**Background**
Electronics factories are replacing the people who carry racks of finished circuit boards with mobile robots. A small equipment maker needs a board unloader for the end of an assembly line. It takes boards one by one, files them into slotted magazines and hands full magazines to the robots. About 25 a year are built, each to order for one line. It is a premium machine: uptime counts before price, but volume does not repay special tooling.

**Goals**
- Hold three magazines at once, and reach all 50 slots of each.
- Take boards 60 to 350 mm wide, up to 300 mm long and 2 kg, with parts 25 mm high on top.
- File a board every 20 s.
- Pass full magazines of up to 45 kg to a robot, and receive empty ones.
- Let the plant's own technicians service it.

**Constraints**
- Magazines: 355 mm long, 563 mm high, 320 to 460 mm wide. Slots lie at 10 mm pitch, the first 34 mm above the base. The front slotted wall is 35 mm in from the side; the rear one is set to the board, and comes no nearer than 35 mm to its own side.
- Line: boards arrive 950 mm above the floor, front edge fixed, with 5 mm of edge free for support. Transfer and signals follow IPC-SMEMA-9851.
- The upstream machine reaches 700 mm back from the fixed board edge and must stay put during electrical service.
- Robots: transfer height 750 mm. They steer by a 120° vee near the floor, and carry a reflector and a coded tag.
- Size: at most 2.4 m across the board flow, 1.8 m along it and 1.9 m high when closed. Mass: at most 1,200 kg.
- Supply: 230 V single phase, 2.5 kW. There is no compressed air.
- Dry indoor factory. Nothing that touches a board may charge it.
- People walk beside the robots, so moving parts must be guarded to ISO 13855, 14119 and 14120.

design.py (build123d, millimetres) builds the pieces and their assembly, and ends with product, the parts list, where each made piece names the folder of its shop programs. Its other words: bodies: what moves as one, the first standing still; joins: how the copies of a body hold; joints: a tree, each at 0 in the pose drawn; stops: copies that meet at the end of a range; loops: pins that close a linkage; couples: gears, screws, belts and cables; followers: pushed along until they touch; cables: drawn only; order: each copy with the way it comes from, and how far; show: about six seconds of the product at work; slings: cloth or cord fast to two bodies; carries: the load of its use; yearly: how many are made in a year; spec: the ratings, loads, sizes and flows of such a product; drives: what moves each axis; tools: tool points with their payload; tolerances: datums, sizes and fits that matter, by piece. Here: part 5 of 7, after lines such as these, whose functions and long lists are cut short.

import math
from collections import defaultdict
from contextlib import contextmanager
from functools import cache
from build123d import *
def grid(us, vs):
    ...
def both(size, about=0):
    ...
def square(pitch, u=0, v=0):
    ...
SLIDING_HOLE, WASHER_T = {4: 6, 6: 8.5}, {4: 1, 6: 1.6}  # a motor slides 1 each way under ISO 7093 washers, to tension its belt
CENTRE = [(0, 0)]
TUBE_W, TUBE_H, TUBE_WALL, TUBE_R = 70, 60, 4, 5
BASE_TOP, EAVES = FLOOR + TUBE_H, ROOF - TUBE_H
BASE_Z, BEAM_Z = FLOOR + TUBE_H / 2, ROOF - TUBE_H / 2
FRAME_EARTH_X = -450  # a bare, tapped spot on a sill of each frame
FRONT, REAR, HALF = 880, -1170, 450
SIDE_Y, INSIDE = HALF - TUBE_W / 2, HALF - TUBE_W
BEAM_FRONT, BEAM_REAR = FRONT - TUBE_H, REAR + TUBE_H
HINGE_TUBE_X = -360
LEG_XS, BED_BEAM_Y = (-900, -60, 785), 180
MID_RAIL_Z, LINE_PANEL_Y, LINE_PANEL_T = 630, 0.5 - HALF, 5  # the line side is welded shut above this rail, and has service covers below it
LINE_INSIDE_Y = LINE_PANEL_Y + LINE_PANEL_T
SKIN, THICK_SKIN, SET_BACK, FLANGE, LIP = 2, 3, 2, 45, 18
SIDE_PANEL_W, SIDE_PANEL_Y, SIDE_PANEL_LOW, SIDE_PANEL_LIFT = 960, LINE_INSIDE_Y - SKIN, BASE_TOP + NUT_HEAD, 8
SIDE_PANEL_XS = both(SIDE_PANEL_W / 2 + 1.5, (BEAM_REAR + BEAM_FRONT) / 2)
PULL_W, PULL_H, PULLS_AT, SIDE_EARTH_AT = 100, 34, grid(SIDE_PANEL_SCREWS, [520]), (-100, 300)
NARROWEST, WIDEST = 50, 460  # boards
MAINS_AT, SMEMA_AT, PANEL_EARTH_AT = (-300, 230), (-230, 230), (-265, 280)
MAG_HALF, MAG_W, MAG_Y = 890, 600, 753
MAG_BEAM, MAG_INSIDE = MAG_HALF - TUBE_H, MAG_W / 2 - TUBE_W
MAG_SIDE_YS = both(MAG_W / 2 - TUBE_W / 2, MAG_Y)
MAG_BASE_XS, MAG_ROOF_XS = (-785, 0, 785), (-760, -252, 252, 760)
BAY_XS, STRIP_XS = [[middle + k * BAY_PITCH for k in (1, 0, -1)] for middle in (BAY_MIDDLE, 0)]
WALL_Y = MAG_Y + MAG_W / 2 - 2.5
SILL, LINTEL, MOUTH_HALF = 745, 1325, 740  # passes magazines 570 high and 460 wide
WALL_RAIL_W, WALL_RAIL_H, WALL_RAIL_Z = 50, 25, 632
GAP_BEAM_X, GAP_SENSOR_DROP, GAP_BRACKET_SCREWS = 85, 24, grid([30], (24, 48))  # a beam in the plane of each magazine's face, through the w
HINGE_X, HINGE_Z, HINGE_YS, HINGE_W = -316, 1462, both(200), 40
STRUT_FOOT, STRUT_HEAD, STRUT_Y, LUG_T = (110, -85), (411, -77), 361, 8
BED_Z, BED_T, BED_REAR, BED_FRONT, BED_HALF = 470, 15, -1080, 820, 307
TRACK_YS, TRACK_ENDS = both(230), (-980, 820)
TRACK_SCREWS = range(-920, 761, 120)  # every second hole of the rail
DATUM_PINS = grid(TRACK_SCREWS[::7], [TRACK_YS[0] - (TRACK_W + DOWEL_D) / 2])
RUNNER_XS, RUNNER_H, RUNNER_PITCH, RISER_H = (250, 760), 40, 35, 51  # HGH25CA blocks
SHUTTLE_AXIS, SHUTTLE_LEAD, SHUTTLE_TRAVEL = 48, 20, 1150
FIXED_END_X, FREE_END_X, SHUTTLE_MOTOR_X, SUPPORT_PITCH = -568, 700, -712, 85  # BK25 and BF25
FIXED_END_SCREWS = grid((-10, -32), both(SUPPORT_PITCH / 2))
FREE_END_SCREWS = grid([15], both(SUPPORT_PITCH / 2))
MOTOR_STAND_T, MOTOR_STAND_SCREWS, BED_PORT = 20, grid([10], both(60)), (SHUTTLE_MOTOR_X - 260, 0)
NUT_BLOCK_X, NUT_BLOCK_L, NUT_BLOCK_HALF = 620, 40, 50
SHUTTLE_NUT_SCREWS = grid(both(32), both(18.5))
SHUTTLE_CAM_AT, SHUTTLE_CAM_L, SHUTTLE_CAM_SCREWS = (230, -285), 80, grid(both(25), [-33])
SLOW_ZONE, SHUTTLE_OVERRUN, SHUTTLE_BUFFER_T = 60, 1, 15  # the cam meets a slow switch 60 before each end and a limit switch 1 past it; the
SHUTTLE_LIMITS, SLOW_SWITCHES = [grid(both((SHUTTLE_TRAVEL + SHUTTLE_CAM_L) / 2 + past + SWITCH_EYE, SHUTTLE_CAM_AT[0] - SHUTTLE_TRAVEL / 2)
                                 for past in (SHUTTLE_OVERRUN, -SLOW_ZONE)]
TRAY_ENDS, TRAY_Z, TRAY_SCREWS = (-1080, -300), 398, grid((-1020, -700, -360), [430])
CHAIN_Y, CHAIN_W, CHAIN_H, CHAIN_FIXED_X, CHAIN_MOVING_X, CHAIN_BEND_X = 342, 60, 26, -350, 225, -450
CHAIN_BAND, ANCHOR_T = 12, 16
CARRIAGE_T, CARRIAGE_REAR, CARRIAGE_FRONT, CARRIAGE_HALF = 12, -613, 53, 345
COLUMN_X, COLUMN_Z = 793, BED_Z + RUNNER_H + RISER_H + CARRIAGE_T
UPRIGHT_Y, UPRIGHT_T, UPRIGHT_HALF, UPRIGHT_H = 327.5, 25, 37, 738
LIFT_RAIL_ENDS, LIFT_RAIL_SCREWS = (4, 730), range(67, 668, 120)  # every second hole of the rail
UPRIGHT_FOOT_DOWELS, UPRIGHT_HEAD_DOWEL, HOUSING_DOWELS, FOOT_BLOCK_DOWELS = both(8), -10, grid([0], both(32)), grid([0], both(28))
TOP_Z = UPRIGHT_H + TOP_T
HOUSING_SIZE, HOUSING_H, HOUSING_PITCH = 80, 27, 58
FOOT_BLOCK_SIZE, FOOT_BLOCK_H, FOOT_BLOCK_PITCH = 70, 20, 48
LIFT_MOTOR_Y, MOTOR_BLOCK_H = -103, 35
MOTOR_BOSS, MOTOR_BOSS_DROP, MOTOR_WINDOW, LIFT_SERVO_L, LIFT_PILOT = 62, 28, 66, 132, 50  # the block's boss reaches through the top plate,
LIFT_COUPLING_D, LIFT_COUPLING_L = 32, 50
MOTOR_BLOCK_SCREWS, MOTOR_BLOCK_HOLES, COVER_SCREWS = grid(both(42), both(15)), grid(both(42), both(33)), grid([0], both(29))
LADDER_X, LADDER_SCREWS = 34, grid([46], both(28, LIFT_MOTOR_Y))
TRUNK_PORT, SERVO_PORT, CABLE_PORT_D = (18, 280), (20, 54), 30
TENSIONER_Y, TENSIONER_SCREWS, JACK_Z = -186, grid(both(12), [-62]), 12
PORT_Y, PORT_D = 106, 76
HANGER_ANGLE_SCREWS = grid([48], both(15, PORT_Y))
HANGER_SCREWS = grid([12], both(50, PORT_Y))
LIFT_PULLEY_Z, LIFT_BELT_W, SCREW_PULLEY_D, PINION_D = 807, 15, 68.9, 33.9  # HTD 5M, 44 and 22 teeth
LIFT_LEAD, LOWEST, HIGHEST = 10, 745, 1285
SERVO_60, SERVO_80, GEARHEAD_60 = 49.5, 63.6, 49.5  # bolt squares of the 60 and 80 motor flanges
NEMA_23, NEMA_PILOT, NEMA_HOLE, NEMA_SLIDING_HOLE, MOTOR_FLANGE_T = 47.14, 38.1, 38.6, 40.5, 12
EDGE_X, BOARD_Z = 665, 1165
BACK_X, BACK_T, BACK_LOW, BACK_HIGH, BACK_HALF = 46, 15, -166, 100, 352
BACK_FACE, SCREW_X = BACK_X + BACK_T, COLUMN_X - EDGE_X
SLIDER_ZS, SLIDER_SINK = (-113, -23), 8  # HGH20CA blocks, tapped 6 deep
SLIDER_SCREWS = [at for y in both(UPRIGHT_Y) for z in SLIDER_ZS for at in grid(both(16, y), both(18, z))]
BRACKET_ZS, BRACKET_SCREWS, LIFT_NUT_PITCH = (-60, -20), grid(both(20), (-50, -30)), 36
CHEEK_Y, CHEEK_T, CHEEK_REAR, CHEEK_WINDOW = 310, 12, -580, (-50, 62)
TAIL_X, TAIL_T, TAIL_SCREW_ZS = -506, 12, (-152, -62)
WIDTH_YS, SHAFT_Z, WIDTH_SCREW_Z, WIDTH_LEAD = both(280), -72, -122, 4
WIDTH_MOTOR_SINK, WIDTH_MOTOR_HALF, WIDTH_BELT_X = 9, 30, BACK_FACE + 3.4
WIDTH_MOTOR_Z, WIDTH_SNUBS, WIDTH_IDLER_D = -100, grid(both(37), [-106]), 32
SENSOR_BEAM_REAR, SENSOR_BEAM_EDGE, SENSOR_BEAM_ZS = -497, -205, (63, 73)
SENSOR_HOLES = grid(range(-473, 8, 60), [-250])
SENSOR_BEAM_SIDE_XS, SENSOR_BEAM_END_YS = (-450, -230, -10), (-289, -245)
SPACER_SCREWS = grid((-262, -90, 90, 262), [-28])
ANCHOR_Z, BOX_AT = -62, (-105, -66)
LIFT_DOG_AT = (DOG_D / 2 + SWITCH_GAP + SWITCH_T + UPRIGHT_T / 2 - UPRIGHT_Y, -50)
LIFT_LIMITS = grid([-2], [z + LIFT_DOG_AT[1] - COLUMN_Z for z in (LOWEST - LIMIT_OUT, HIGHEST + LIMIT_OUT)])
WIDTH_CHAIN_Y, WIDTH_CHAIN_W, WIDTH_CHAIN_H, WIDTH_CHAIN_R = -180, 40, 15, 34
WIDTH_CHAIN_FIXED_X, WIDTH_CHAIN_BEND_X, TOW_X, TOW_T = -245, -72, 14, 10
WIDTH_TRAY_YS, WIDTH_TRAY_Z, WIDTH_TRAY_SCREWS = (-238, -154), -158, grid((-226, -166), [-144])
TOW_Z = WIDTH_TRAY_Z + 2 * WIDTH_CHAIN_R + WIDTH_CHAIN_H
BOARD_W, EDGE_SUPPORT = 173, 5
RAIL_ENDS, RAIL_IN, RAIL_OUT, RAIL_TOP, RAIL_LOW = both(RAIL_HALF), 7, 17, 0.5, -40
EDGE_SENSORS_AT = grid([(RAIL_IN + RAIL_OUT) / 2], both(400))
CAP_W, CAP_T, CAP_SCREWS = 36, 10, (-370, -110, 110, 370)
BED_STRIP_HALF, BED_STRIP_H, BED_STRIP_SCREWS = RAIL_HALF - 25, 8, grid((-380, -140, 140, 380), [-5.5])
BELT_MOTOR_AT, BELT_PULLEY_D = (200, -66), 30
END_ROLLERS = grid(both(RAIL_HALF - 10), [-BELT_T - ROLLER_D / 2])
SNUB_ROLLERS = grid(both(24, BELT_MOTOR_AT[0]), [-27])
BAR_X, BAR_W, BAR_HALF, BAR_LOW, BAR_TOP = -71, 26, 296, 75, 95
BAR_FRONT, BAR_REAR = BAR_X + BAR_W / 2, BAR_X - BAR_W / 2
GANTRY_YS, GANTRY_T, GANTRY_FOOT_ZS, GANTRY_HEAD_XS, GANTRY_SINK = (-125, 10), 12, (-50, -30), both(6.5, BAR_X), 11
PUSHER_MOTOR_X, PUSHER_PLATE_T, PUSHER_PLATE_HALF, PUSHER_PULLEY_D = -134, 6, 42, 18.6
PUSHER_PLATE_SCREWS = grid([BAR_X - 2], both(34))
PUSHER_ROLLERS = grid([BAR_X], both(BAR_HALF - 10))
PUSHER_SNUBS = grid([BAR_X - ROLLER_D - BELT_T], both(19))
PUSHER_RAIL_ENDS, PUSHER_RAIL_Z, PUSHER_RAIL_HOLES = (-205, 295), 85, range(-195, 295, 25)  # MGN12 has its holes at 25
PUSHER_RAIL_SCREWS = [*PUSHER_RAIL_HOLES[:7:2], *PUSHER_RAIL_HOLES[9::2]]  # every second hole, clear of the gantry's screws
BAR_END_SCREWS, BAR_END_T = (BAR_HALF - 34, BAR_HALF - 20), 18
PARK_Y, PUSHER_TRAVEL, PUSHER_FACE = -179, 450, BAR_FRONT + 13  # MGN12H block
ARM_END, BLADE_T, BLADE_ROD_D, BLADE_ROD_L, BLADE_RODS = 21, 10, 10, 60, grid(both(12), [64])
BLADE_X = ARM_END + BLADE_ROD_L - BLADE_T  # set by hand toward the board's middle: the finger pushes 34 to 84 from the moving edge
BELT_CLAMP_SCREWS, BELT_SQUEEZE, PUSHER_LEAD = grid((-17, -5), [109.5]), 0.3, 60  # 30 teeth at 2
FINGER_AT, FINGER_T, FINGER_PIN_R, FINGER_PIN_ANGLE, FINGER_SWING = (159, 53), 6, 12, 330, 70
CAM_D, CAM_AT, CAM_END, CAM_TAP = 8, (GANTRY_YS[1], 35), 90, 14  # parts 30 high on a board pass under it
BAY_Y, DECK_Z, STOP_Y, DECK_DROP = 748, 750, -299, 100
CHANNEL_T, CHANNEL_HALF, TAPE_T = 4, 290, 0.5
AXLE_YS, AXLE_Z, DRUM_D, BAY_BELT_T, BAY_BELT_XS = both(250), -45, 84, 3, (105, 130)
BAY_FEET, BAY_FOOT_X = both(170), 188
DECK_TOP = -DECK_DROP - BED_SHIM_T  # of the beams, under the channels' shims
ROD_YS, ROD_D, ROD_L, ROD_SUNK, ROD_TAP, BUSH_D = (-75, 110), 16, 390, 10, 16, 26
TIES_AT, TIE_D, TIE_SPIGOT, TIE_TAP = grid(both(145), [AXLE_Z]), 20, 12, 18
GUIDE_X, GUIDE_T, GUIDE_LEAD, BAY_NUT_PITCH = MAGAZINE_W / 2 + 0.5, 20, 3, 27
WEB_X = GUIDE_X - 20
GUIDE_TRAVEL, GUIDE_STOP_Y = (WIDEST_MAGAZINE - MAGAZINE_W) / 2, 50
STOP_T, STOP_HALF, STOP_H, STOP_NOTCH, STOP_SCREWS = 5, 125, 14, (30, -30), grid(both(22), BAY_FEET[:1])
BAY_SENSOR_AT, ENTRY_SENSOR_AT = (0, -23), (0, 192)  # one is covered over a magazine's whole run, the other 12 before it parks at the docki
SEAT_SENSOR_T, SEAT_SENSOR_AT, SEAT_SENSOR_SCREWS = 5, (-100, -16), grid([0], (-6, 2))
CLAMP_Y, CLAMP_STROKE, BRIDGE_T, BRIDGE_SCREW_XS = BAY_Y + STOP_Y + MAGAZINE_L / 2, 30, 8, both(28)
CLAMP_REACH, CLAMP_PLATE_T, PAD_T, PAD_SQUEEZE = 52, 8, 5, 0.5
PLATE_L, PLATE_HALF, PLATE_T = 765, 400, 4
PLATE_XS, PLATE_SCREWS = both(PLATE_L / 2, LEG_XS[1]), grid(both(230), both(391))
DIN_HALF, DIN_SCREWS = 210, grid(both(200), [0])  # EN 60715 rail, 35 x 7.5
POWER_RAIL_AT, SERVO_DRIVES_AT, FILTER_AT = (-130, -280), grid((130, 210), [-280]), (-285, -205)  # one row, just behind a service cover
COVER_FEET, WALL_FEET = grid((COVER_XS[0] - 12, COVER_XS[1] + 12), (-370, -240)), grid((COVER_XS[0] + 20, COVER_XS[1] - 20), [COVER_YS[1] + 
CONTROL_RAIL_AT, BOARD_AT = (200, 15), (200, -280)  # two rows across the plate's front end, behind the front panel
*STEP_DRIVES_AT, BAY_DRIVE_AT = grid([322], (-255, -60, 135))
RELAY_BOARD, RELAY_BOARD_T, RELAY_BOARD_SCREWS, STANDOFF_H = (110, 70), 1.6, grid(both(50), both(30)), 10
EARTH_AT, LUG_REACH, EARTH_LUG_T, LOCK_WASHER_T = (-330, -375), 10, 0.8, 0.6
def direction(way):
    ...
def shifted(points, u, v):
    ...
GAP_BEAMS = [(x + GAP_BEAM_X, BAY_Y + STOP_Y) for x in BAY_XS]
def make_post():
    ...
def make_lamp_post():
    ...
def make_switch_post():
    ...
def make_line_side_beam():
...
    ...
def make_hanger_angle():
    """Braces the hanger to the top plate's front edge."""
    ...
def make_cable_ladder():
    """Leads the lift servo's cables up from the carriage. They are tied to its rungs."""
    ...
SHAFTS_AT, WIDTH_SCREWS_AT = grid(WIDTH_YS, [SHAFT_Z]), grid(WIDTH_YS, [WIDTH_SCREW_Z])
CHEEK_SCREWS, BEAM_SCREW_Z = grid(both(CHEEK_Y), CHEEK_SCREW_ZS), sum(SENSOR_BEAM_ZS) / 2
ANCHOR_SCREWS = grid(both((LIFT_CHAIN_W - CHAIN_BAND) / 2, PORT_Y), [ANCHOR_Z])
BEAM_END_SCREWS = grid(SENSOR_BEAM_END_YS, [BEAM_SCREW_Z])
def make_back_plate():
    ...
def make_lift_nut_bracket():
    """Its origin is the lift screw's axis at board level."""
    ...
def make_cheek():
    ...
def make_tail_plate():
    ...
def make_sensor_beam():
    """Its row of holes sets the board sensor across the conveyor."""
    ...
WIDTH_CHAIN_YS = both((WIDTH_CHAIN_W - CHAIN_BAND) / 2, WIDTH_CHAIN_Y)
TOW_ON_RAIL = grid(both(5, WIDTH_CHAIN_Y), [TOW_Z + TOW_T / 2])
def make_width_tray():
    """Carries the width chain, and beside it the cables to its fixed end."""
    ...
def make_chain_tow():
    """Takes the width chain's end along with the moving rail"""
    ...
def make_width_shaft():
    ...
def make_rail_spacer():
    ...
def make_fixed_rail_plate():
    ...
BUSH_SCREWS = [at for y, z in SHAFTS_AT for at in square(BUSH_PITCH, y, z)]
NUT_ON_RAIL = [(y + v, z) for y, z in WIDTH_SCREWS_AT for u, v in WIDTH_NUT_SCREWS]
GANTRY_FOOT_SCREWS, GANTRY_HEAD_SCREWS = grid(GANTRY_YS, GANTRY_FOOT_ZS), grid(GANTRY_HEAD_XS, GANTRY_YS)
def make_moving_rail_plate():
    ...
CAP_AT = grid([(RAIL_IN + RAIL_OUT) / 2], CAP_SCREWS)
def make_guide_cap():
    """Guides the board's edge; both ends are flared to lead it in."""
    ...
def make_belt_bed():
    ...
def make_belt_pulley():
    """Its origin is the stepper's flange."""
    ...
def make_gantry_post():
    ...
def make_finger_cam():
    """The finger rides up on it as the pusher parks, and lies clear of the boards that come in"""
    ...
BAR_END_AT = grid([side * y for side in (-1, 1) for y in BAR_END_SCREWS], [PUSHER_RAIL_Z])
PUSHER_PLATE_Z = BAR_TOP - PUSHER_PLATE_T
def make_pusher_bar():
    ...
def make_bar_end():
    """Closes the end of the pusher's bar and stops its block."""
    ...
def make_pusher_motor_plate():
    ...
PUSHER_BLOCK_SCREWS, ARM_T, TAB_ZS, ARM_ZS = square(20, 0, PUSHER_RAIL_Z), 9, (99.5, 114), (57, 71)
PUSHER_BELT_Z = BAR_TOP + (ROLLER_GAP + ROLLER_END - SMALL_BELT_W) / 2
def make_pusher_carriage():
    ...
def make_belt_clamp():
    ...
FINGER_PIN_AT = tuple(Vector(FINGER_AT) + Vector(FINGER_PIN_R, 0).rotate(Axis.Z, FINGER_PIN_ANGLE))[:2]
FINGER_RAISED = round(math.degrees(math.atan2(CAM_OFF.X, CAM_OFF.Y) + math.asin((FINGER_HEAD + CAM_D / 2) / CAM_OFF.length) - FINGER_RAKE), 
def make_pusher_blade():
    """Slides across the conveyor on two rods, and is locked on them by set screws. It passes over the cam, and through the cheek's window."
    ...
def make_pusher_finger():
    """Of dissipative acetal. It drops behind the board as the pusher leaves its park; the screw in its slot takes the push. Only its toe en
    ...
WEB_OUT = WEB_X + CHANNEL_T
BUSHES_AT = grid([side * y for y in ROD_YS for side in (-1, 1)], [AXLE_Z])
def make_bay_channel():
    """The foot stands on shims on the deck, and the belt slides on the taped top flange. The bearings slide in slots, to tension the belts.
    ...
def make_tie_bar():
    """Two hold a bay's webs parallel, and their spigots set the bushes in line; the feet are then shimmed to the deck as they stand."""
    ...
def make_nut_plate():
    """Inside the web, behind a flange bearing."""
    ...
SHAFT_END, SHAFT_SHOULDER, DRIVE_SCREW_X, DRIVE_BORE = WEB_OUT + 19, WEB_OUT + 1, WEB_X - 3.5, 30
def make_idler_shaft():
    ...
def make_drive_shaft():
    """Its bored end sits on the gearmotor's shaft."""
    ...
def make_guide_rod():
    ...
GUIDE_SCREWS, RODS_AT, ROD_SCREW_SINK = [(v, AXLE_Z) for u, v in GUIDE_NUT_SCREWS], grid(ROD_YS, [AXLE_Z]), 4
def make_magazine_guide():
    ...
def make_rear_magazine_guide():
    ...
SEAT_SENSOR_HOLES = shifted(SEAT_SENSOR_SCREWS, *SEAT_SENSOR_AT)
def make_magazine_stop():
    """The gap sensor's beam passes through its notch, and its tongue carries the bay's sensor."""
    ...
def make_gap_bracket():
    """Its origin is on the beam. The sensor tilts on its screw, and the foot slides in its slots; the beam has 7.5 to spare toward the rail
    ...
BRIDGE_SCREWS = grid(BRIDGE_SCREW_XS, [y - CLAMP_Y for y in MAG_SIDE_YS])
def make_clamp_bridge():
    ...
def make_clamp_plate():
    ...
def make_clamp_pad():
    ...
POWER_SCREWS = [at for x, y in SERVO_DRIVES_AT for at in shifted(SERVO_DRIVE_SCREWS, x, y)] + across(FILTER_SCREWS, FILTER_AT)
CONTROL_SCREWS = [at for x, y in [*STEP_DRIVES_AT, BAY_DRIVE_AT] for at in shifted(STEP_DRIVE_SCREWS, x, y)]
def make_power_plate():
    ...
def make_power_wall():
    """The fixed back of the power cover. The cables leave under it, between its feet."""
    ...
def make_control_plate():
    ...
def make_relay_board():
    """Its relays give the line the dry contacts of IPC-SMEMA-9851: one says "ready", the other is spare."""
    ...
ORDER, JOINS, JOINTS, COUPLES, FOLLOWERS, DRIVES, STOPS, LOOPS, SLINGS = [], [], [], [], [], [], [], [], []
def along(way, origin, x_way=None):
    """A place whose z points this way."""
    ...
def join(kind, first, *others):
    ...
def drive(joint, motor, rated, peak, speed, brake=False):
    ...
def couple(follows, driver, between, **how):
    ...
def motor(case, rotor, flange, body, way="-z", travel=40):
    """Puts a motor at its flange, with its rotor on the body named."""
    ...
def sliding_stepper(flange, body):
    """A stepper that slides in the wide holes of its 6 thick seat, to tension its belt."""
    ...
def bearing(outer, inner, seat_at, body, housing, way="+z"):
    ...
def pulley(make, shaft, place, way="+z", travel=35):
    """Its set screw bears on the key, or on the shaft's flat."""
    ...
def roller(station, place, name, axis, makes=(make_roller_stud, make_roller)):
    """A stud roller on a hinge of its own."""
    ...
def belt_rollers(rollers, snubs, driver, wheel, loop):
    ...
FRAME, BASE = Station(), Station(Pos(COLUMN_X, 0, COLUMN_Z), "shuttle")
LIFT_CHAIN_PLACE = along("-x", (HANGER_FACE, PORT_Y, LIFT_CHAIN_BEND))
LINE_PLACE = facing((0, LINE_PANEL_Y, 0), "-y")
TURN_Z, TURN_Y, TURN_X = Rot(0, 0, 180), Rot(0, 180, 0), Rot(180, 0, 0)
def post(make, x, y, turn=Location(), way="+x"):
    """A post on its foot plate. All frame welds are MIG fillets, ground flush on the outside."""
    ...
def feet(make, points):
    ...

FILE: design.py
def shuttle_frame():
    sills = [FRAME.put(make, Pos(0, y, BASE_Z)) for make, y in zip((make_line_side_sill, make_bay_side_sill), both(SIDE_Y))]
    crosses = FRAME.put_all(make_cross_tube, [Pos(x, 0, BASE_Z) for x in LEG_XS], travel=70)
    rear_tubes = [FRAME.put(make_rear_tube, Pos(REAR + TUBE_W / 2, 0, BASE_Z), travel=70)]
    for cross in crosses:
        join("weld", cross, *sills)
    for y in both(BED_BEAM_Y):
        legs = FRAME.put_all(make_bed_leg, [Pos(x, y) for x in LEG_XS])
        join("weld", FRAME.put(make_bed_beam, Pos(0, y, BED_BEAM_Z)), *legs)
        JOINS.extend([leg, cross, "weld"] for leg, cross in zip(legs, crosses))
    beams, fronts, rears = [], [], []
    for side, sill, rear_post, roof_beam in zip((-1, 1), sills, (make_lamp_post, make_switch_post), (make_line_side_beam, make_bay_side_beam)):
        y = side * SIDE_Y
        rears.append(post(rear_post, REAR + TUBE_H / 2, y, way="-x"))
        fronts.append(post(make_post, FRONT - TUBE_H / 2, y, TURN_Z if side > 0 else Location()))
        corner = FRAME.put(make_frame_corner, Pos(BEAM_FRONT, y, EAVES))
        beams.append(FRAME.put(roof_beam, Pos(0, y, BEAM_Z), travel=70))
        bracket = FRAME.put(make_strut_bracket, Pos(HINGE_X + STRUT_FOOT[0], side * (INSIDE - LUG_T / 2), HINGE_Z + STRUT_FOOT[1]), "-z")
        join("weld", rears[-1], sill, beams[-1], rear_tubes[0])
        join("weld", fronts[-1], sill, corner)
        join("weld", beams[-1], corner, bracket)
    rear_tubes.append(FRAME.put(make_rear_tube, Pos(REAR + TUBE_W / 2, 0, BEAM_Z) * TURN_X, travel=70))
    hinge_tube = FRAME.put(make_hinge_tube, Pos(HINGE_TUBE_X, 0, BEAM_Z), travel=70)
    for beam in beams:
        join("weld", beam, rear_tubes[1], hinge_tube)
    mid_rail = FRAME.put(make_mid_rail, Pos(0, LINE_INSIDE_Y + TUBE_H / 2, MID_RAIL_Z), "-y", 80)
    join("weld", mid_rail, rears[0], fronts[0])
    join("weld", FRAME.put(make_line_panel, LINE_PLACE, "-y"), mid_rail, beams[0], rears[0], fronts[0])
    FRAME.rivet_nuts(*sills, *fronts, *beams, *rear_tubes, hinge_tube, mid_rail)
    feet(make_swivel_foot, grid((REAR + TUBE_H / 2, FRONT - TUBE_H / 2), both(SIDE_Y)))


def magazine_frame():
    sills = FRAME.put_all(make_magazine_sill, [Pos(0, y, BASE_Z) for y in MAG_SIDE_YS])
    crosses = FRAME.put_all(make_short_tube, [Pos(x, MAG_Y, BASE_Z) for x in MAG_BASE_XS], travel=70)
    for cross in crosses:
        join("weld", cross, *sills)
    for y in BAY_FEET:
        legs = FRAME.put_all(make_deck_leg, [Pos(x, BAY_Y + y) for x in MAG_BASE_XS])
        join("weld", FRAME.put(make_deck_beam, Pos(0, BAY_Y + y, DECK_Z + DECK_TOP - TUBE_H / 2)), *legs)
        JOINS.extend([leg, cross, "weld"] for leg, cross in zip(legs, crosses))
    beams, riveted = [], []
    for y, sill in zip(MAG_SIDE_YS, sills):
        posts = [post(make_post, side * (MAG_HALF - TUBE_H / 2), y, TURN_Z if y > MAG_Y else Location(), way) for side, way in ((-1, "-x"), (1, "+x"))]
        corners = FRAME.put_all(make_frame_corner, [Pos(-MAG_BEAM, y, EAVES) * TURN_Z, Pos(MAG_BEAM, y, EAVES)])
        beams.append(FRAME.put(make_magazine_beam, Pos(0, y, BEAM_Z), travel=70))
        join("weld", sill, *posts)
        join("weld", beams[-1], *corners)
        JOINS.extend([a, b, "weld"] for a, b in zip(posts, corners))
        riveted += posts
    for x in MAG_ROOF_XS:
        make = make_roof_tube if abs(x) == MAG_ROOF_XS[-1] else make_short_tube
        cross = FRAME.put(make, Pos(x, MAG_Y, BEAM_Z - SET_BACK - SKIN) * (TURN_Z if x < 0 else Location()), travel=70)
        join("weld", cross, *beams)
        riveted += [cross] if make is make_roof_tube else []
    rail = FRAME.put(make_wall_rail, Pos(0, WALL_Y - THICK_SKIN - WALL_RAIL_W / 2, WALL_RAIL_Z), "+y", 80)
    join("weld", rail, *posts)
    wall = FRAME.put(make_lower_docking_wall, Pos(0, WALL_Y), "+y")
    join("weld", wall, sills[1], rail, *posts, *FRAME.put_all(make_sill_plate, [Pos(x, WALL_Y - THICK_SKIN, SILL) for x in BAY_XS], "-y"))  # stitch welds from inside
    join("weld", FRAME.put(make_upper_docking_wall, Pos(0, WALL_Y), "+y"), beams[1], *posts)
    FRAME.rivet_nuts(*sills, *beams, *riveted)
    feet(make_disc_foot, grid(both(MAG_HALF - TUBE_H / 2), MAG_SIDE_YS))


def shuttle_drive():
    """The bed with its rails, ball screw and servo."""
    bed = FRAME.at(Pos(0, 0, BED_Z))
    shuttle = bed.joint("shuttle", "slide", "+x", (-SHUTTLE_TRAVEL, 0))
    axis = bed.at(Pos(0, 0, SHUTTLE_AXIS))
    spindle = axis.joint("shuttle screw", "hinge", "+x")
    plate = bed.put(make_bed_plate)
    join("press", plate, bed.put(make_port_grommet, Pos(*BED_PORT), travel=20))
    bed.dowels(plate, 0, DATUM_PINS, 4)
    bed.put_all(make_shuttle_rail, [Pos(0, y) for y in TRACK_YS])
    bed.screws(6, 25, "+z", 13, grid(TRACK_SCREWS, TRACK_YS))
    for x in RUNNER_XS:
        shuttle.put_all(make_shuttle_block, [Pos(x, y) for y in TRACK_YS], "+x", TRACK_ENDS[1] + 50 - x)
    for make, points in ((make_limit_switch, SHUTTLE_LIMITS), (make_slow_switch, SLOW_SWITCHES)):
        bed.put_all(make, [Pos(*at) * Rot(0, 0, turn) for at, turn in zip(points, (90, -90))])
        bed.screws(4, 12, "+z", 6, points)
    nut_at = shuttle.at(Pos(NUT_BLOCK_X, 0, SHUTTLE_AXIS))
    with bed.group("shuttle screw", "+z", 120):
        screw, nut = bed.step([spindle.copy(make_shuttle_screw, along("+x", (0, 0, 0))), nut_at.copy(make_shuttle_nut)])
        nut_at.put(make_shuttle_nut_block, way="+x", travel=130)
        nut_at.screws(6, 25, "-x", -15, SHUTTLE_NUT_SCREWS)
        for x, way, housing, ring, face in ((FIXED_END_X, "-x", make_fixed_support, make_fixed_support_sleeve, 0), (FREE_END_X, "+x", make_free_support, make_free_support_ring, -SHUTTLE_BUFFER_T)):
            buffer = axis.put(make_buffer, along("+x", (x + face, 0, 0)), way, 120)
            support, inner = bed.step([bed.copy(housing, Pos(x, 0)), spindle.copy(ring, along("+x", (x, 0, 0)))], way, 120)
            join("glue", buffer, support)
        join("press", inner, screw)
        coupling = spindle.put(make_coupling, along("+x", (FIXED_END_X - 132, 0, 0)), "-x")
    bed.screws(10, 40, "+z", 28, shifted(FIXED_END_SCREWS, FIXED_END_X, 0) + shifted(FREE_END_SCREWS, FREE_END_X, 0))
    stand = bed.at(Pos(SHUTTLE_MOTOR_X, 0))
    with bed.group("shuttle servo", "-x"):
        stand.put(make_motor_stand)
        servo = motor(make_shuttle_servo, make_shuttle_servo_rotor, stand.at(along("+x", (0, 0, SHUTTLE_AXIS))), spindle.body)
        stand.screws(6, 25, "-x", -MOTOR_FLANGE_T, square(SERVO_80, 0, SHUTTLE_AXIS))
    stand.screws(8, 30, "+z", 18, MOTOR_STAND_SCREWS)
    join("clamp", coupling, screw, servo[1])
    couple("shuttle screw", "shuttle", (screw, nut), ratio=-360 / SHUTTLE_LEAD, unit=True)
    # 2.39 N m x 2 pi x 0.9 / 20 mm, at 2400 rpm. The load's inertia is 13 times the rotor's; from full speed the drive stops it in 0.09 s and 34 mm.
    drive("shuttle", servo, 675, 2020, 800, True)
    shuttle.put_all(make_riser, [Pos(x, y, RUNNER_H) for x, y in grid(RUNNER_XS, TRACK_YS)])


def column(base):
    """The carriage with the lift's rails, screw and drive."""
    lift = base.at(Pos(EDGE_X - COLUMN_X, 0, BOARD_Z - COLUMN_Z)).joint("lift", "slide", "+z", (LOWEST - BOARD_Z, HIGHEST - BOARD_Z))
    spindle = base.joint("lift screw", "hinge", "+z")
    with base.group("carriage"):
        plate = base.put(make_carriage_plate)
        join("press", plate, *base.put_all(make_port_grommet, [Pos(*TRUNK_PORT), Pos(*SERVO_PORT)], travel=20))
        base.dowels(plate, 0, CARRIAGE_DOWELS)
        base.put_all(make_foot_buffer, [Pos(*at) for at in BUFFERS_AT], travel=20)
        base.put(make_shuttle_cam, Pos(SHUTTLE_CAM_AT[0] - COLUMN_X, SHUTTLE_CAM_AT[1], -CARRIAGE_T), "-z")
        base.screws(6, 12, "-z", -CARRIAGE_T - THICK_SKIN, CAM_ON_CARRIAGE)
        for y in both(UPRIGHT_Y):
            base.dowels(base.put(make_upright, Pos(0, y)), UPRIGHT_H, [(UPRIGHT_HEAD_DOWEL, y)])
        base.screws(8, 30, "-z", -CARRIAGE_T, UPRIGHT_FOOT_SCREWS)
    base.screws(6, 70, "+z", 0, RISER_SCREWS)
    nut_block = base.at(Pos(NUT_BLOCK_X - COLUMN_X, 0))
    nut_block.put_all(make_nut_shim, [Pos(x, y) * Rot(0, 0, math.copysign(90, y)) for x, y in NUT_BLOCK_SCREWS], travel=10)
    nut_block.put_all(make_nut_strap, [Pos(0, 0, STRAP_T / 2) * turn for turn in (Location(), TURN_X)])
    base.screws(6, 20, "+z", STRAP_T, STRAP_SCREWS)
    nut_block.screws(6, 25, "+z", STRAP_T, NUT_BLOCK_SCREWS)
    rails = [along("-x", (-UPRIGHT_HALF, y, 0)) for y in both(UPRIGHT_Y)]
    base.put_all(make_lift_rail, rails, "-x")
    base.screws(5, 20, "-x", -UPRIGHT_HALF - 9, grid(both(UPRIGHT_Y), LIFT_RAIL_SCREWS))
    inner_face = UPRIGHT_T / 2 - UPRIGHT_Y
    base.put_all(make_limit_switch, [along("+y", (x, inner_face, z), turn) for (x, z), turn in zip(LIFT_LIMITS, ("-x", "+x"))], "+y")
    base.screws(4, 12, "+y", inner_face + 6, LIFT_LIMITS)
    base.put(make_foot_block)
    base.screws(6, 30, "+z", FOOT_BLOCK_H, square(FOOT_BLOCK_PITCH))
    nut_at, foot, top = lift.at(Pos(SCREW_X, 0)), base.at(Pos(0, 0, FOOT_BLOCK_H - 12)), base.at(Pos(0, 0, TOP_Z))
    with base.group("lift", "+z", UPRIGHT_H):  # the screw's bearings are pressed on at the bench, with its other end on the anvil
        back = lift.put(make_back_plate)
        base.put_all(make_lift_block, [rail * Pos(BOARD_Z - COLUMN_Z + z, 0) for rail in rails for z in SLIDER_ZS], "+x", body="lift")
        lift.screws(5, 12, "-x", BACK_X + SLIDER_SINK, SLIDER_SCREWS)
        lift.put(make_limit_dog, along("+x", (BACK_FACE, *LIFT_DOG_AT)), "+x")
        lift.screws(6, 25, "-x", BACK_X, [LIFT_DOG_AT])
        with base.group("lift screw", "+x"):
            screw, nut = base.step([spindle.copy(make_lift_screw), nut_at.copy(make_lift_nut, Pos(0, 0, BRACKET_ZS[0]))])
            nut_at.put(make_lift_nut_bracket, travel=320)
            nut_at.screws(6, 25, "-z", BRACKET_ZS[0] - 10, square(LIFT_NUT_PITCH))
            _, inner = foot.step([foot.copy(make_lift_bearing_outer), foot.copy(make_lift_bearing_inner, body=spindle.body)], "-z", 30)
        lift.screws(8, 30, "-x", BACK_X, BRACKET_SCREWS)
        lift_conveyor(lift, back)
        with base.group("top plate", "+z", 100):
            plate = base.put(make_top_plate, Pos(0, 0, UPRIGHT_H))
            base.dowels(plate, TOP_Z, HOUSING_DOWELS)
            housing = top.put(make_bearing_housing, travel=80)
            top.screws(6, 30, "+z", HOUSING_H - 7, square(HOUSING_PITCH))
            rings = [bearing(make_lift_bearing_outer, make_lift_bearing_inner, base.at(Pos(0, 0, z)), spindle.body, housing) for z in (SCREW_SHOULDER, SCREW_SHOULDER + 12)]
            join("glue", plate, base.put(make_top_buffer, Pos(0, 0, UPRIGHT_H), "-z"))
            base.put(make_chain_hanger, way="-z")
            base.screws(5, 12, "-z", UPRIGHT_H - SKIN, HANGER_SCREWS)
            base.put(make_hanger_angle, way="-z")
            base.screws(4, 12, "-z", UPRIGHT_H - SKIN, HANGER_ANGLE_SCREWS)
        join("press", screw, inner, *rings)
        spindle.put(make_lock_nut, Pos(0, 0, SCREW_NECK))
        base.screws(4, 16, "+x", HANGER_FACE + 2 * SKIN, HANGER_CHAIN_SCREWS)
    couple("lift screw", "lift", (screw, nut), ratio=-360 / LIFT_LEAD, unit=True)
    top.put_all(make_end_clamp, [Pos(0, y) for y in both(UPRIGHT_Y)])
    top.screws(8, 45, "+z", END_CLAMP_T, UPRIGHT_HEAD_SCREWS)

    axis, block_at = base.at(Pos(0, LIFT_MOTOR_Y, UPRIGHT_H)), top.at(Pos(0, LIFT_MOTOR_Y))
    rotor, flange = axis.joint("lift rotor", "hinge", "+z"), axis.at(Pos(0, 0, -MOTOR_BOSS_DROP))
    with base.group("lift drive", "+z", 200):
        block = block_at.put(make_motor_block)
        rings = [bearing(make_lift_bearing_outer, make_lift_bearing_inner, axis.at(Pos(0, 0, PINION_SHOULDER + z)), rotor.body, block) for z in (0, 12)]
        block_at.put(make_bearing_cover, Pos(0, 0, MOTOR_BLOCK_H))
        block_at.buttons(4, 12, "+z", MOTOR_BLOCK_H + THICK_SKIN, COVER_SCREWS)
        with base.group("pinion shaft", "-z", 120):
            pinion = rotor.put(make_pinion_shaft)
            rotor.put(make_key, Pos(7, 0, PINION_KEY_ZS[0]), "+x", 20)
            coupling = rotor.put(make_lift_coupling, Pos(0, 0, PINION_COLLAR - LIFT_COUPLING_L), "-z")
        with base.group("lift servo", "-z"):
            servo = motor(make_lift_servo, make_lift_servo_rotor, flange, rotor.body)
            rotor.put(make_key, Pos(7, 0, SERVO_KEY_Z - MOTOR_BOSS_DROP), "+x", 20)
        flange.screws(5, 25, "-z", -MOTOR_FLANGE_T, square(SERVO_60), ("-z", LIFT_SERVO_L))
    join("press", pinion, *rings)
    join("clamp", coupling, pinion, servo[1])
    block_at.put_all(make_block_washer, [Pos(*at, MOTOR_BLOCK_H) for at in MOTOR_BLOCK_SCREWS], travel=10)
    block_at.screws(6, 45, "+z", MOTOR_BLOCK_H + WASHER_T[6], MOTOR_BLOCK_SCREWS)
    spindle.put(make_key, Pos(7.5, 0, PULLEY_KEY_Z), "+x", 20)
    rotor.put(make_key, Pos(7, 0, PINION_KEY_ZS[1]), "+x", 20)
    big = pulley(make_screw_pulley, spindle, along("-z", (0, 0, PULLEY_TOP)), "-z")
    small = pulley(make_pinion_pulley, rotor, along("-z", (0, 0, PULLEY_TOP - UPRIGHT_H)), "-z")
    couple("lift rotor", "lift screw", (small, big), belt=base.put(make_lift_belt, Pos(0, 0, LIFT_PULLEY_Z), "wound"))
    drive("lift", servo, 1400, 2400, 250, True)  # 1.27 N m x 2 x 2 pi x 0.88 / 10 mm, at 3000 rpm; the drive limits the peak
    jack = top.at(Pos(0, TENSIONER_Y))
    jack.put(make_tensioner)
    jack.screws(5, 16, "+z", TENSIONER_T, TENSIONER_SCREWS)
    jack.screws(6, 55, "-y", -TENSIONER_LUG, [(0, JACK_Z)])
    base.put(make_cable_ladder, way="+x")
    base.buttons(4, 10, "+z", SKIN, LADDER_SCREWS)
    base.buttons(4, 10, "-z", UPRIGHT_H - SKIN, LADDER_SCREWS)


def conveyor_rail(rail, plate, side, name):
    """A rail plate with its belt, stepper, bed and cap. side is 1 for the fixed rail, -1 for the moving one."""
    inward, outward = ("-x", "+x")[::side]
    middle = Location() if side > 0 else TURN_Z
    copy = rail.put(plate)
    flange = rail.at(along(inward, (side * RAIL_OUT, *BELT_MOTOR_AT)))
    rotor = rail.at(Pos(side * RAIL_OUT, *BELT_MOTOR_AT)).joint(name, "hinge", "-x").at(along(inward, (0, 0, 0)))
    stepper = motor(make_stepper, make_stepper_rotor, flange, name)
    flange.buttons(4, 16, "+z", RAIL_OUT - RAIL_IN, square(NEMA_23))
    wheel = rotor.put(make_belt_pulley)
    rotor.set_screw(4, 10, 3.5, RAIL_OUT)
    rail.put(make_belt_bed, middle, inward)
    rail.screws(3, 20, outward, side * RAIL_OUT, BED_STRIP_SCREWS)
    rollers = [roller(rail, along(inward, (side * RAIL_IN, *at)), f"{name} roller {k + 1}", "-x") for k, at in enumerate(END_ROLLERS + SNUB_ROLLERS)]
    belt_rollers(rollers[:2], rollers[2:], name, wheel, rail.put(make_board_belt, way="wound"))
    rail.put(make_guide_cap, middle)
    rail.at(middle).buttons(4, 16, "+z", RAIL_TOP + CAP_T - 4.5, CAP_AT)
    drive(name, stepper, 0.8, 1.2, 1100)  # 18 m/min on the 30 pulley
    return copy

def pusher(rail):
    rail.put_all(make_gantry_post, [Pos(0, y) for y in GANTRY_YS], "-x")
    rail.screws(5, 20, "+x", -RAIL_IN, GANTRY_FOOT_SCREWS)
    cam = rail.put(make_finger_cam, along("+x", (0, *CAM_AT)), "+x")
    rail.screws(5, 35, "-x", BAR_REAR, [CAM_AT])
    rail.put(make_pusher_bar)
    rail.screws(4, 20, "+z", BAR_TOP - GANTRY_SINK, GANTRY_HEAD_SCREWS)
    guide = along("+x", (BAR_FRONT, 0, PUSHER_RAIL_Z), "+y")
    rail.put(make_pusher_rail, guide, "+x")
    rail.screws(3, 10, "+x", BAR_FRONT + 3.5, grid(PUSHER_RAIL_SCREWS, [PUSHER_RAIL_Z]))
    slide = rail.joint("pusher", "slide", "+y", (0, PUSHER_TRAVEL))
    slide.put(make_pusher_block, guide * Pos(PARK_Y, 0), "-y")
    rail.put_all(make_bar_end, [Pos(0, 0, PUSHER_RAIL_Z) * turn for turn in (Location(), TURN_X)], "-x", 90)
    rail.screws(4, 25, "-x", BAR_REAR - BAR_END_T, BAR_END_AT)
    flange = rail.at(Pos(PUSHER_MOTOR_X, 0, PUSHER_PLATE_Z))
    rotor = flange.joint("pusher rotor", "hinge", "+z")
    rail.put(make_pusher_motor_plate, Pos(0, 0, PUSHER_PLATE_Z))
    rail.buttons(4, 16, "+z", BAR_TOP, PUSHER_PLATE_SCREWS)
    stepper = sliding_stepper(flange, rotor.body)
    wheel = pulley(make_pusher_pulley, rotor, Pos(0, 0, PUSHER_BELT_Z - PUSHER_PLATE_Z))
    rollers = [roller(rail, Pos(*at, BAR_TOP), f"pusher roller {k + 1}", "+z") for k, at in enumerate(PUSHER_ROLLERS + PUSHER_SNUBS)]
    loop = rail.put(make_pusher_belt, Pos(0, 0, PUSHER_BELT_Z), "wound")
    belt_rollers(rollers[:2], rollers[2:], rotor.body, wheel, loop)
    arm = slide.at(Pos(0, PARK_Y))
    arm.put(make_pusher_carriage, way="+x")
    arm.screws(3, 12, "+x", PUSHER_FACE + ARM_T, PUSHER_BLOCK_SCREWS)
    clamp = arm.put(make_belt_clamp, travel=20)
    arm.screws(3, 30, "+x", PUSHER_FACE + ARM_T, BELT_CLAMP_SCREWS)
    couple("pusher rotor", "pusher", (wheel, clamp), belt=loop, ratio=360 / PUSHER_LEAD)
    drive("pusher", stepper, 80, 125, 300)  # 0.8 N m on the 19 pulley; against a jammed board the drive stops at 30 N
    with arm.group("blade", "+x"):
        arm.put(make_pusher_blade, Pos(BLADE_X, 0))
        face, swing = BLADE_X + BLADE_T, (-FINGER_RAISED, FINGER_SWING - FINGER_RAISED)
        hinge = arm.at(Pos(face + FINGER_T / 2 + 0.25, *FINGER_AT)).joint("finger", "hinge", "+x", swing, after={"pusher": PUSHER_TRAVEL / 2})
        finger = hinge.put(make_pusher_finger, Rot(FINGER_RAISED, 0, 0), "+x")
        pivot, pin = arm.put_all(make_finger_screw, [along("+x", (face, *at)) for at in (FINGER_AT, FINGER_PIN_AT)], "+x")
    arm.put_all(make_blade_rod, [along("+x", (ARM_END, *at)) for at in BLADE_RODS], "+x", 80)
    arm.screws(5, 6, "+z", BLADE_RODS[0][1] + BLADE_ROD_D / 2 + 6, [(BLADE_X + BLADE_T / 2, y) for y, z in BLADE_RODS], kind="Set screw")
    STOPS.extend({"joint": "finger", "at": at, "between": [finger, pin]} for at in swing)
    FOLLOWERS.append({"joint": "finger", "between": [finger, cam], "toward": -1})


def lift_conveyor(lift, back):
    rail = lift.at(Pos(-BOARD_W, 0)).joint("width", "slide", "-x", (NARROWEST - BOARD_W, WIDEST - BOARD_W))
    spindles = [lift.at(Pos(0, *at)).joint(f"width screw {k + 1}", "hinge", "+x") for k, at in enumerate(WIDTH_SCREWS_AT)]
    rotor = lift.at(Pos(0, 0, WIDTH_MOTOR_Z)).joint("width rotor", "hinge", "+x")
    flange = lift.at(along("+x", (BACK_X + WIDTH_MOTOR_SINK, 0, WIDTH_MOTOR_Z), "-z"))
    stepper = sliding_stepper(flange, rotor.body)
    pinion = pulley(make_width_pinion, rotor, along("+x", (WIDTH_BELT_X, 0, 0), "-z"), travel=20)
    snubs = [roller(lift, along("+x", (BACK_FACE, *at)), f"width roller {k + 1}", "+x", (make_width_idler_stud, make_width_idler)) for k, at in enumerate(WIDTH_SNUBS)]
    rings = [bearing(make_width_bearing_outer, make_width_bearing_inner, lift.at(along("+x", (BACK_X, *at))), spindle.body, back, "-z") for at, spindle in zip(WIDTH_SCREWS_AT, spindles)]
    junction = lift.at(along("+x", (BACK_FACE, *BOX_AT)))
    junction.put(make_lift_stepper_drive)
    junction.buttons(4, 10, "+z", 3, BOX_SCREWS)
    lift.put_all(make_rail_spacer, [along("+x", (RAIL_OUT, *at)) for at in SPACER_SCREWS], "-x")
    with lift.group("fixed rail", "-x", 100):
        conveyor_rail(lift, make_fixed_rail_plate, 1, "front belt")
    lift.screws(6, 55, "+x", BACK_FACE, SPACER_SCREWS)
    lift.put(make_chain_anchor, along("+x", (BACK_FACE, PORT_Y, ANCHOR_Z)), "+x")
    with lift.group("lift carrier", "+x", 100):
        SLINGS.append([BASE.put(make_lift_chain, LIFT_CHAIN_PLACE), "shuttle", "lift"])
        for end, body in zip(chain_ends(*LIFT_CHAIN), ("shuttle", "lift")):
            BASE.put(make_lift_chain_bracket, LIFT_CHAIN_PLACE * end, "+y", 100, body)
    lift.screws(4, 45, "-x", BACK_X, ANCHOR_SCREWS)
    shafts = lift.put_all(make_width_shaft, [along("+x", (0, *at)) for at in SHAFTS_AT], "-x", 90)
    lift.screws(8, 25, "+x", BACK_FACE, SHAFTS_AT)

    def stop_collars(x):
        collars = lift.put_all(make_stop_collar, [along("+x", (x, *at)) for at in SHAFTS_AT], "-x", x - TAIL_X + 20)
        JOINS.extend([collar, shaft, "clamp"] for collar, shaft in zip(collars, shafts))

    stop_collars(31 - RAIL_OUT - NARROWEST)
    screws, wheels = [], []
    for at, spindle in zip(WIDTH_SCREWS_AT, spindles):
        screw, nut = lift.step([spindle.copy(make_width_screw, along("+x", (0, 0, 0))), rail.copy(make_width_nut, along("+x", (-RAIL_IN, *at)))], "-x", 100)
        couple(spindle.body, "width", (screw, nut), ratio=360 / WIDTH_LEAD, unit=True)
        screws.append(screw)
        wheels.append(pulley(make_width_pulley, spindle, along("+x", (WIDTH_BELT_X, 0, 0))))
    loop = lift.put(make_width_belt, Pos(WIDTH_BELT_X, 0), "wound")
    couple("width rotor", "width screw 1", (pinion, wheels[0]), belt=loop)
    belt_rollers([], snubs, "width rotor", pinion, loop)
    drive("width", stepper, 650, 950, 20)  # 0.8 N m x 1.5 x 2 pi x 0.35 / 4 mm, at 450 rpm
    with rail.group("moving rail", "-x", 380):
        conveyor_rail(rail, make_moving_rail_plate, -1, "rear belt")
        rail.put_all(make_ball_bushing, [along("+x", (-RAIL_OUT, *at)) for at in SHAFTS_AT], "-x")
        rail.screws(4, 16, "-x", -RAIL_OUT - 6, BUSH_SCREWS)
        pusher(rail)
    rail.screws(4, 16, "-x", -RAIL_OUT, NUT_ON_RAIL)
    stop_collars(TAIL_X + TAIL_T)
    with lift.group("tail plate", "-x"):
        tail = lift.put(make_tail_plate)
        for at, spindle, screw, front_ring in zip(WIDTH_SCREWS_AT, spindles, screws, rings):
            join("press", screw, front_ring, bearing(make_width_bearing_outer, make_width_bearing_inner, lift.at(along("+x", (TAIL_X + TAIL_T - 8, *at))), spindle.body, tail))
    lift.screws(8, 25, "-x", TAIL_X, SHAFTS_AT)
    with lift.group("width chain", "-z", 120):
        chain = lift.at(Pos(WIDTH_CHAIN_BEND_X, WIDTH_CHAIN_Y, WIDTH_TRAY_Z) * TURN_Z)
        lift.put(make_width_tray)
        SLINGS.append([chain.put(make_width_chain), "lift", "width"])
        for end, body in zip(chain_ends(*WIDTH_CHAIN), ("lift", "width")):
            chain.put(make_width_chain_bracket, end, [("+x", 40), ("+z", 120)] if body == "lift" else "+y", 100, body)
        lift.buttons(4, 12, "-z", WIDTH_TRAY_Z - SKIN, grid([WIDTH_CHAIN_FIXED_X], WIDTH_CHAIN_YS))
        rail.put(make_chain_tow)
        rail.buttons(4, 20, "+z", TOW_Z + TOW_T, grid([TOW_X], WIDTH_CHAIN_YS))
    for way, level in (("+x", TAIL_X + TAIL_T + SKIN), ("-x", BACK_X - SKIN)):
        lift.buttons(4, 10, way, level, WIDTH_TRAY_SCREWS, ("+z", 6), ("-y", 200))
    rail.screws(4, 20, "-x", -RAIL_OUT, TOW_ON_RAIL)
    with lift.group("sensor beam", "-y", 260):
        lift.put(make_sensor_beam)
        lift.put(make_photo_sensor, Pos(*SENSOR_HOLES[-1], SENSOR_BEAM_ZS[0]) * TURN_X, "-z")
        lift.buttons(4, 20, "-z", SENSOR_BEAM_ZS[0] - SENSOR_T, SENSOR_HOLES[-1:])
    lift.screws(4, 25, "+x", BACK_FACE, BEAM_END_SCREWS)
    for side, way in ((-1, "-y"), (1, "+y")):
        lift.put(make_cheek, Pos(0, side * CHEEK_Y), way, 200)
        lift.screws(5, 20, way, side * (CHEEK_Y + CHEEK_T / 2), grid([TAIL_X + TAIL_T / 2], TAIL_SCREW_ZS))
    lift.screws(5, 25, "+x", BACK_FACE, CHEEK_SCREWS)
    lift.screws(4, 20, "-y", -CHEEK_Y - CHEEK_T / 2, grid(SENSOR_BEAM_SIDE_XS, [BEAM_SCREW_Z]))
    lift.put_all(make_photo_sensor, [Pos(*at, RAIL_LOW - SENSOR_T) for at in EDGE_SENSORS_AT], "-z")
    lift.buttons(4, 20, "-z", RAIL_LOW - SENSOR_T, EDGE_SENSORS_AT)


def cable_chains(base):
    FRAME.put(make_chain_tray, way="+y")
    FRAME.screws(6, 10, "+y", BED_BEAM_Y + TUBE_W / 2 + THICK_SKIN, TRAY_SCREWS)
    base.put(make_chain_anchor, Pos(TOW_SCREWS[0][0], CHAIN_Y, -CARRIAGE_T - ANCHOR_T), "+y", 100)
    chain = FRAME.at(Pos(CHAIN_BEND_X, CHAIN_Y, TRAY_Z))
    SLINGS.append([chain.put(make_shuttle_chain, way="+y", travel=200), "frame", "shuttle"])
    for end, body in zip(chain_ends(*SHUTTLE_CHAIN), ("frame", "shuttle")):
        chain.put(make_shuttle_chain_bracket, end, "+y", 100, body)
    FRAME.screws(4, 16, "-z", TRAY_Z - THICK_SKIN, grid([CHAIN_FIXED_X], [y for x, y in TOW_SCREWS]))
    base.screws(4, 45, "+z", 0, TOW_SCREWS)


POWER, CONTROL = [FRAME.at(Pos(x, 0, BASE_TOP + PLATE_T)) for x in PLATE_XS]
QUARTER = Rot(0, 0, 90)
POWER_RAIL, CONTROL_RAIL = POWER.at(Pos(*POWER_RAIL_AT)), CONTROL.at(Pos(*CONTROL_RAIL_AT) * QUARTER)
FILTER, BOARD = POWER.at(Pos(*FILTER_AT) * QUARTER), CONTROL.at(Pos(*BOARD_AT, STANDOFF_H - PLATE_T) * QUARTER)
RAIL_EARTH, RAIL_230, RAIL_48, RAIL_24 = (POWER_RAIL, -180), (POWER_RAIL, -125), (CONTROL_RAIL, -175), (CONTROL_RAIL, -120)
POWER_ROW = [(make_terminal_block, RAIL_EARTH[1]), (make_terminal_block, RAIL_230[1]), (make_breaker, -77), (make_contactor, -32), (make_contactor, 18), (make_motor_supply, 94), (make_control_supply, 170)]
CONTROL_ROW = [(make_terminal_block, RAIL_48[1]), (make_terminal_block, RAIL_24[1]), (make_safety_controller, -22), (make_controller, 125)]
SERVICE_COVERS = [FRAME.at(facing((x, SIDE_PANEL_Y, 0), "-y")) for x in SIDE_PANEL_XS]
COVER_EARTHS = [cover.at(Pos(*SIDE_EARTH_AT, -SKIN) * TURN_X) for cover in SERVICE_COVERS]
PLATE_EARTH, FRAME_EARTHS = POWER.at(Pos(*EARTH_AT)), [FRAME.at(Pos(FRAME_EARTH_X, y, BASE_TOP) * Rot(0, 0, turn)) for y, turn in ((SIDE_Y, 90), (MAG_SIDE_YS[0], -90))]
PANEL_EARTH = FRAME.at(facing((REAR + SET_BACK, 0, 0), "-x") * Pos(*PANEL_EARTH_AT, -SKIN) * TURN_X)


def earth_point(at, through=0):
    """The lug lies on a bare spot, under a serrated washer. A sheet too thin to tap takes a screw through it, and a nut."""
    top = EARTH_LUG_T + LOCK_WASHER_T
    at.put(make_earth_lug, travel=15)
    at.put(make_lock_washer, Pos(0, 0, EARTH_LUG_T), travel=15)
    if through:
        at.buttons(4, 8, "-z", -through, CENTRE)
        at.put(make_earth_nut, Pos(0, 0, top), travel=15)
    else:
        at.buttons(4, 6, "+z", top, CENTRE)


def bonded(sheet, points):
    """Serrated washers under its screws earth a sheet on the power plate."""
    sheet.put_all(make_lock_washer, [Pos(*at, SKIN) for at in points], travel=15)
    sheet.buttons(4, 8, "+z", SKIN + LOCK_WASHER_T, points)


def electrics():
    for plate, make, way, devices, row in zip((POWER, CONTROL), (make_power_plate, make_control_plate), ("-x", "+x"), (POWER_ROW, CONTROL_ROW), (POWER_RAIL, CONTROL_RAIL)):
        with plate.group("electrics", [("+z", 8), (way, 36), ("-y", 900)]):
            sheet = plate.put(make)
            rail = row.put(make_mounting_rail)
            row.buttons(4, 6, "+z", 1, DIN_SCREWS)
            join("snap", rail, *[row.put(device, Pos(x, 0)) for device, x in devices])
            if plate is POWER:
                plate.put_all(make_servo_drive, [Pos(*at) for at in SERVO_DRIVES_AT])
                FILTER.put(make_mains_filter)
                plate.buttons(4, 8, "+z", 3, POWER_SCREWS)
                earth_point(PLATE_EARTH)
                plate.put(make_power_wall)
                bonded(plate, WALL_FEET)
            else:
                plate.put_all(make_stepper_drive, [Pos(*at) for at in STEP_DRIVES_AT])
                plate.put(make_conveyor_drive, Pos(*BAY_DRIVE_AT))
                plate.buttons(4, 8, "+z", 3, CONTROL_SCREWS)
                join("press", sheet, *BOARD.put_all(make_standoff, [Pos(*at, -STANDOFF_H) for at in RELAY_BOARD_SCREWS], "-z"))
                BOARD.put(make_relay_board)
                BOARD.buttons(3, 8, "+z", RELAY_BOARD_T, RELAY_BOARD_SCREWS)
        for side in (-1, 1):
            plate.buttons(4, 10, "+z", 0, [at for at in PLATE_SCREWS if side * at[1] > 0])
    earth_point(FRAME_EARTHS[0])


def bay_pulleys(shaft):
    wheels = []
    for way in ("-x", "+x"):
        end = shaft.at(along(way, (0, 0, 0)))
        wheels.append(end.put(make_bay_pulley, travel=90))
        end.set_screw(6, 10, 10, DRUM_HUB_X)
    return wheels


def bay(n, x):
    deck = FRAME.at(Pos(x, BAY_Y, DECK_Z))
    driver, idler = [deck.at(Pos(0, y, AXLE_Z)).joint(f"bay {n} {name}", "hinge", "+x") for y, name in zip(AXLE_YS, ("conveyor", "idler"))]
    spindle = deck.at(Pos(0, 0, AXLE_Z)).joint(f"bay {n} screw", "hinge", "+x")
    opening = (0, GUIDE_TRAVEL)
    guides = {"-x": deck.joint(f"bay {n} width", "slide", "-x", opening), "+x": deck.joint(f"bay {n} front guide", "slide", "+x", opening)}
    rings = {driver: [], idler: []}

    def taped_channel(side, outward):
        copy = deck.put(make_bay_channel, TURN_Z if side < 0 else Location())
        join("press", copy, *deck.put_all(make_rod_bush, [along(outward, (side * WEB_OUT, *at)) for at in BUSHES_AT], outward, 20))
        join("glue", copy, deck.put(make_slide_tape, Pos(side * sum(BAY_BELT_XS) / 2, 0), travel=10))

    def flange_bearing(way, side, y, shaft):
        face = deck.at(along(way, (side * WEB_OUT, y, AXLE_Z)))
        rings[shaft].append(face.step([face.copy(make_flange_bearing), face.copy(make_flange_bearing_ring, body=shaft.body)])[1])
        face.put(make_nut_plate, Pos(0, 0, -2 * CHANNEL_T), "-z")
        face.screws(6, 16, "+z", 8, FLANGE_BEARING_SCREWS)

    def tie_screws(way, side):
        deck.put_all(make_block_washer, [along(way, (side * WEB_OUT, *at)) for at in TIES_AT], way, 10)
        deck.screws(6, 16, way, side * (WEB_OUT + WASHER_T[6]), TIES_AT)

    feet_at = grid(both(BAY_FOOT_X), BAY_FEET)
    deck.put_all(make_bed_shim, [Pos(*at, -DECK_DROP) for at in feet_at], travel=10)
    with deck.group("bay", [("+z", 2), ("-y", 700)]):
        taped_channel(-1, "-x")
        deck.put_all(make_tie_bar, [along("+x", (0, *at)) for at in TIES_AT], "+x", 20)
        tie_screws("-x", -1)
        flange = deck.at(along("-x", (-WEB_X, 0, AXLE_Z)))
        parts = [flange.copy(make_guide_stepper), spindle.copy(make_guide_screw, along("+x", (0, 0, 0)))]
        nuts = [guide.copy(make_guide_nut, along(way, direction(way) * GUIDE_X + (0, 0, AXLE_Z))) for way, guide in guides.items()]
        deck.step(parts + nuts, "+x", 130)
        flange.buttons(4, 10, "+z", CHANNEL_T, square(NEMA_23))
        shafts, wheels = [], []
        for y, shaft, make in zip(AXLE_YS, (driver, idler), (make_drive_shaft, make_idler_shaft)):
            flange_bearing("-x", -1, y, shaft)
            with deck.group("shaft", "+x", 90):
                shafts.append(shaft.put(make, along("+x", (0, 0, 0))))
                wheels.append(bay_pulleys(shaft))
        with deck.group("geared channel", "+x", 130):
            taped_channel(1, "+x")
            face = deck.at(along("-x", (WEB_OUT, AXLE_YS[0], AXLE_Z)))
            gearmotor = motor(make_bay_gearmotor, make_bay_gearmotor_shaft, face, driver.body)
            face.buttons(5, 12, "+z", CHANNEL_T, square(GEARHEAD_60))
            flange_bearing("+x", 1, AXLE_YS[1], idler)
        tie_screws("+x", 1)
        for radius, way in ((5.5, "+x"), (6, "-y")):  # the first bears on the flat
            driver.at(along("+x", (0, 0, 0))).set_screw(4, 5, radius, DRIVE_SCREW_X, way)
        for (way, guide), side in zip(guides.items(), (-1, 1)):
            face = guide.at(Pos(side * GUIDE_X, 0) * (TURN_Z if side < 0 else Location()))
            with face.group("guide", "+x", ROD_L + 20):
                face.put(make_magazine_guide if side > 0 else make_rear_magazine_guide)
                face.put_all(make_guide_rod, [along("+x", (ROD_SUNK, *at)) for at in RODS_AT], "-x")
                face.buttons(6, 16, "+x", GUIDE_T - ROD_SCREW_SINK, RODS_AT)
            guide.screws(4, 20, way, side * (GUIDE_X + GUIDE_T - 5), GUIDE_SCREWS)
            inward = "+x" if side < 0 else "-x"
            guide.put(make_guide_stop, along(inward, (side * GUIDE_X, side * GUIDE_STOP_Y, AXLE_Z)), inward, 40)
    deck.screws(8, 16, "+z", CHANNEL_T - DECK_DROP, feet_at, ("+z", 200))
    loops = deck.put_all(make_bay_belt, [Pos(x, 0) for x in both(sum(BAY_BELT_XS) / 2)], "threaded")
    deck.put(make_photo_sensor, Pos(*ENTRY_SENSOR_AT, DECK_TOP) * Rot(0, 0, -90), travel=120)
    deck.buttons(4, 20, "+z", DECK_TOP + SENSOR_T, [ENTRY_SENSOR_AT])
    with deck.group("magazine stop", "-y", 330):
        deck.put(make_magazine_stop)
        deck.put(make_photo_sensor, Pos(*BAY_SENSOR_AT, DECK_TOP + STOP_T))
        deck.buttons(4, 16, "+z", DECK_TOP + STOP_T + SENSOR_T, [BAY_SENSOR_AT])
        deck.put(make_seat_sensor, Pos(SEAT_SENSOR_AT[0], STOP_Y, SEAT_SENSOR_AT[1]), "+y", 20)
        deck.buttons(3, 10, "+y", STOP_Y + SEAT_SENSOR_T, SEAT_SENSOR_HOLES)
    deck.screws(8, 16, "+z", DECK_TOP + STOP_T, STOP_SCREWS)
    for shaft, copy in zip((driver, idler), shafts):
        join("clamp", copy, *rings[shaft])
    couple(idler.body, driver.body, (wheels[1][0], wheels[0][0]), belt=loops[0])
    couple(spindle.body, f"bay {n} width", (parts[1], nuts[0]), ratio=360 / GUIDE_LEAD, unit=True)
    couple(f"bay {n} front guide", spindle.body, (nuts[1], parts[1]), ratio=GUIDE_LEAD / 360, unit=True)
    drive(driver.body, gearmotor, 6, 8, 180)  # 135 mm/s on 27 teeth of 10; a magazine of 50 kg on the slide tape asks 5.3 N m
    drive(f"bay {n} width", parts, 500, 720, 20)  # 0.8 N m x 2 pi x 0.3 / 3 mm

    roof = FRAME.at(Pos(x, CLAMP_Y, EAVES))
    clamp = roof.joint(f"bay {n} clamp", "slide", "-z", (0, CLAMP_STROKE))
    with roof.group("clamp", "-z", 100):
        roof.put(make_clamp_bridge)
        actuator = motor(make_clamp_actuator, make_clamp_rod, roof.at(TURN_X), clamp.body, travel=70)
        roof.screws(4, 16, "-z", -BRIDGE_T, square(NEMA_23))
        plate = clamp.put(make_clamp_plate, Pos(0, 0, -CLAMP_REACH), "-z")
        clamp.buttons(6, 20, "-z", -CLAMP_REACH - CLAMP_PLATE_T, CENTRE)
        join("glue", plate, *clamp.put_all(make_clamp_pad, [Pos(u, 0, -CLAMP_REACH - CLAMP_PLATE_T) for u in both(112)], "-z"))
    roof.screws(6, 20, "-z", -BRIDGE_T, BRIDGE_SCREWS, ("-z", 130))
    drive(clamp.body, actuator, 300, 400, 30)
    beam = FRAME.at(Pos(*GAP_BEAMS[n - 1], EAVES))
    with beam.group("gap sensor", "-z"):
        beam.put(make_gap_bracket)
        beam.put(make_gap_sensor, along("+x", (-SENSOR_T / 2, 0, -GAP_SENSOR_DROP)), "-x", 20)
        beam.buttons(4, 16, "-x", -SENSOR_T / 2, [(0, -GAP_SENSOR_DROP)])
    beam.buttons(4, 8, "-z", -THICK_SKIN, GAP_BRACKET_SCREWS)
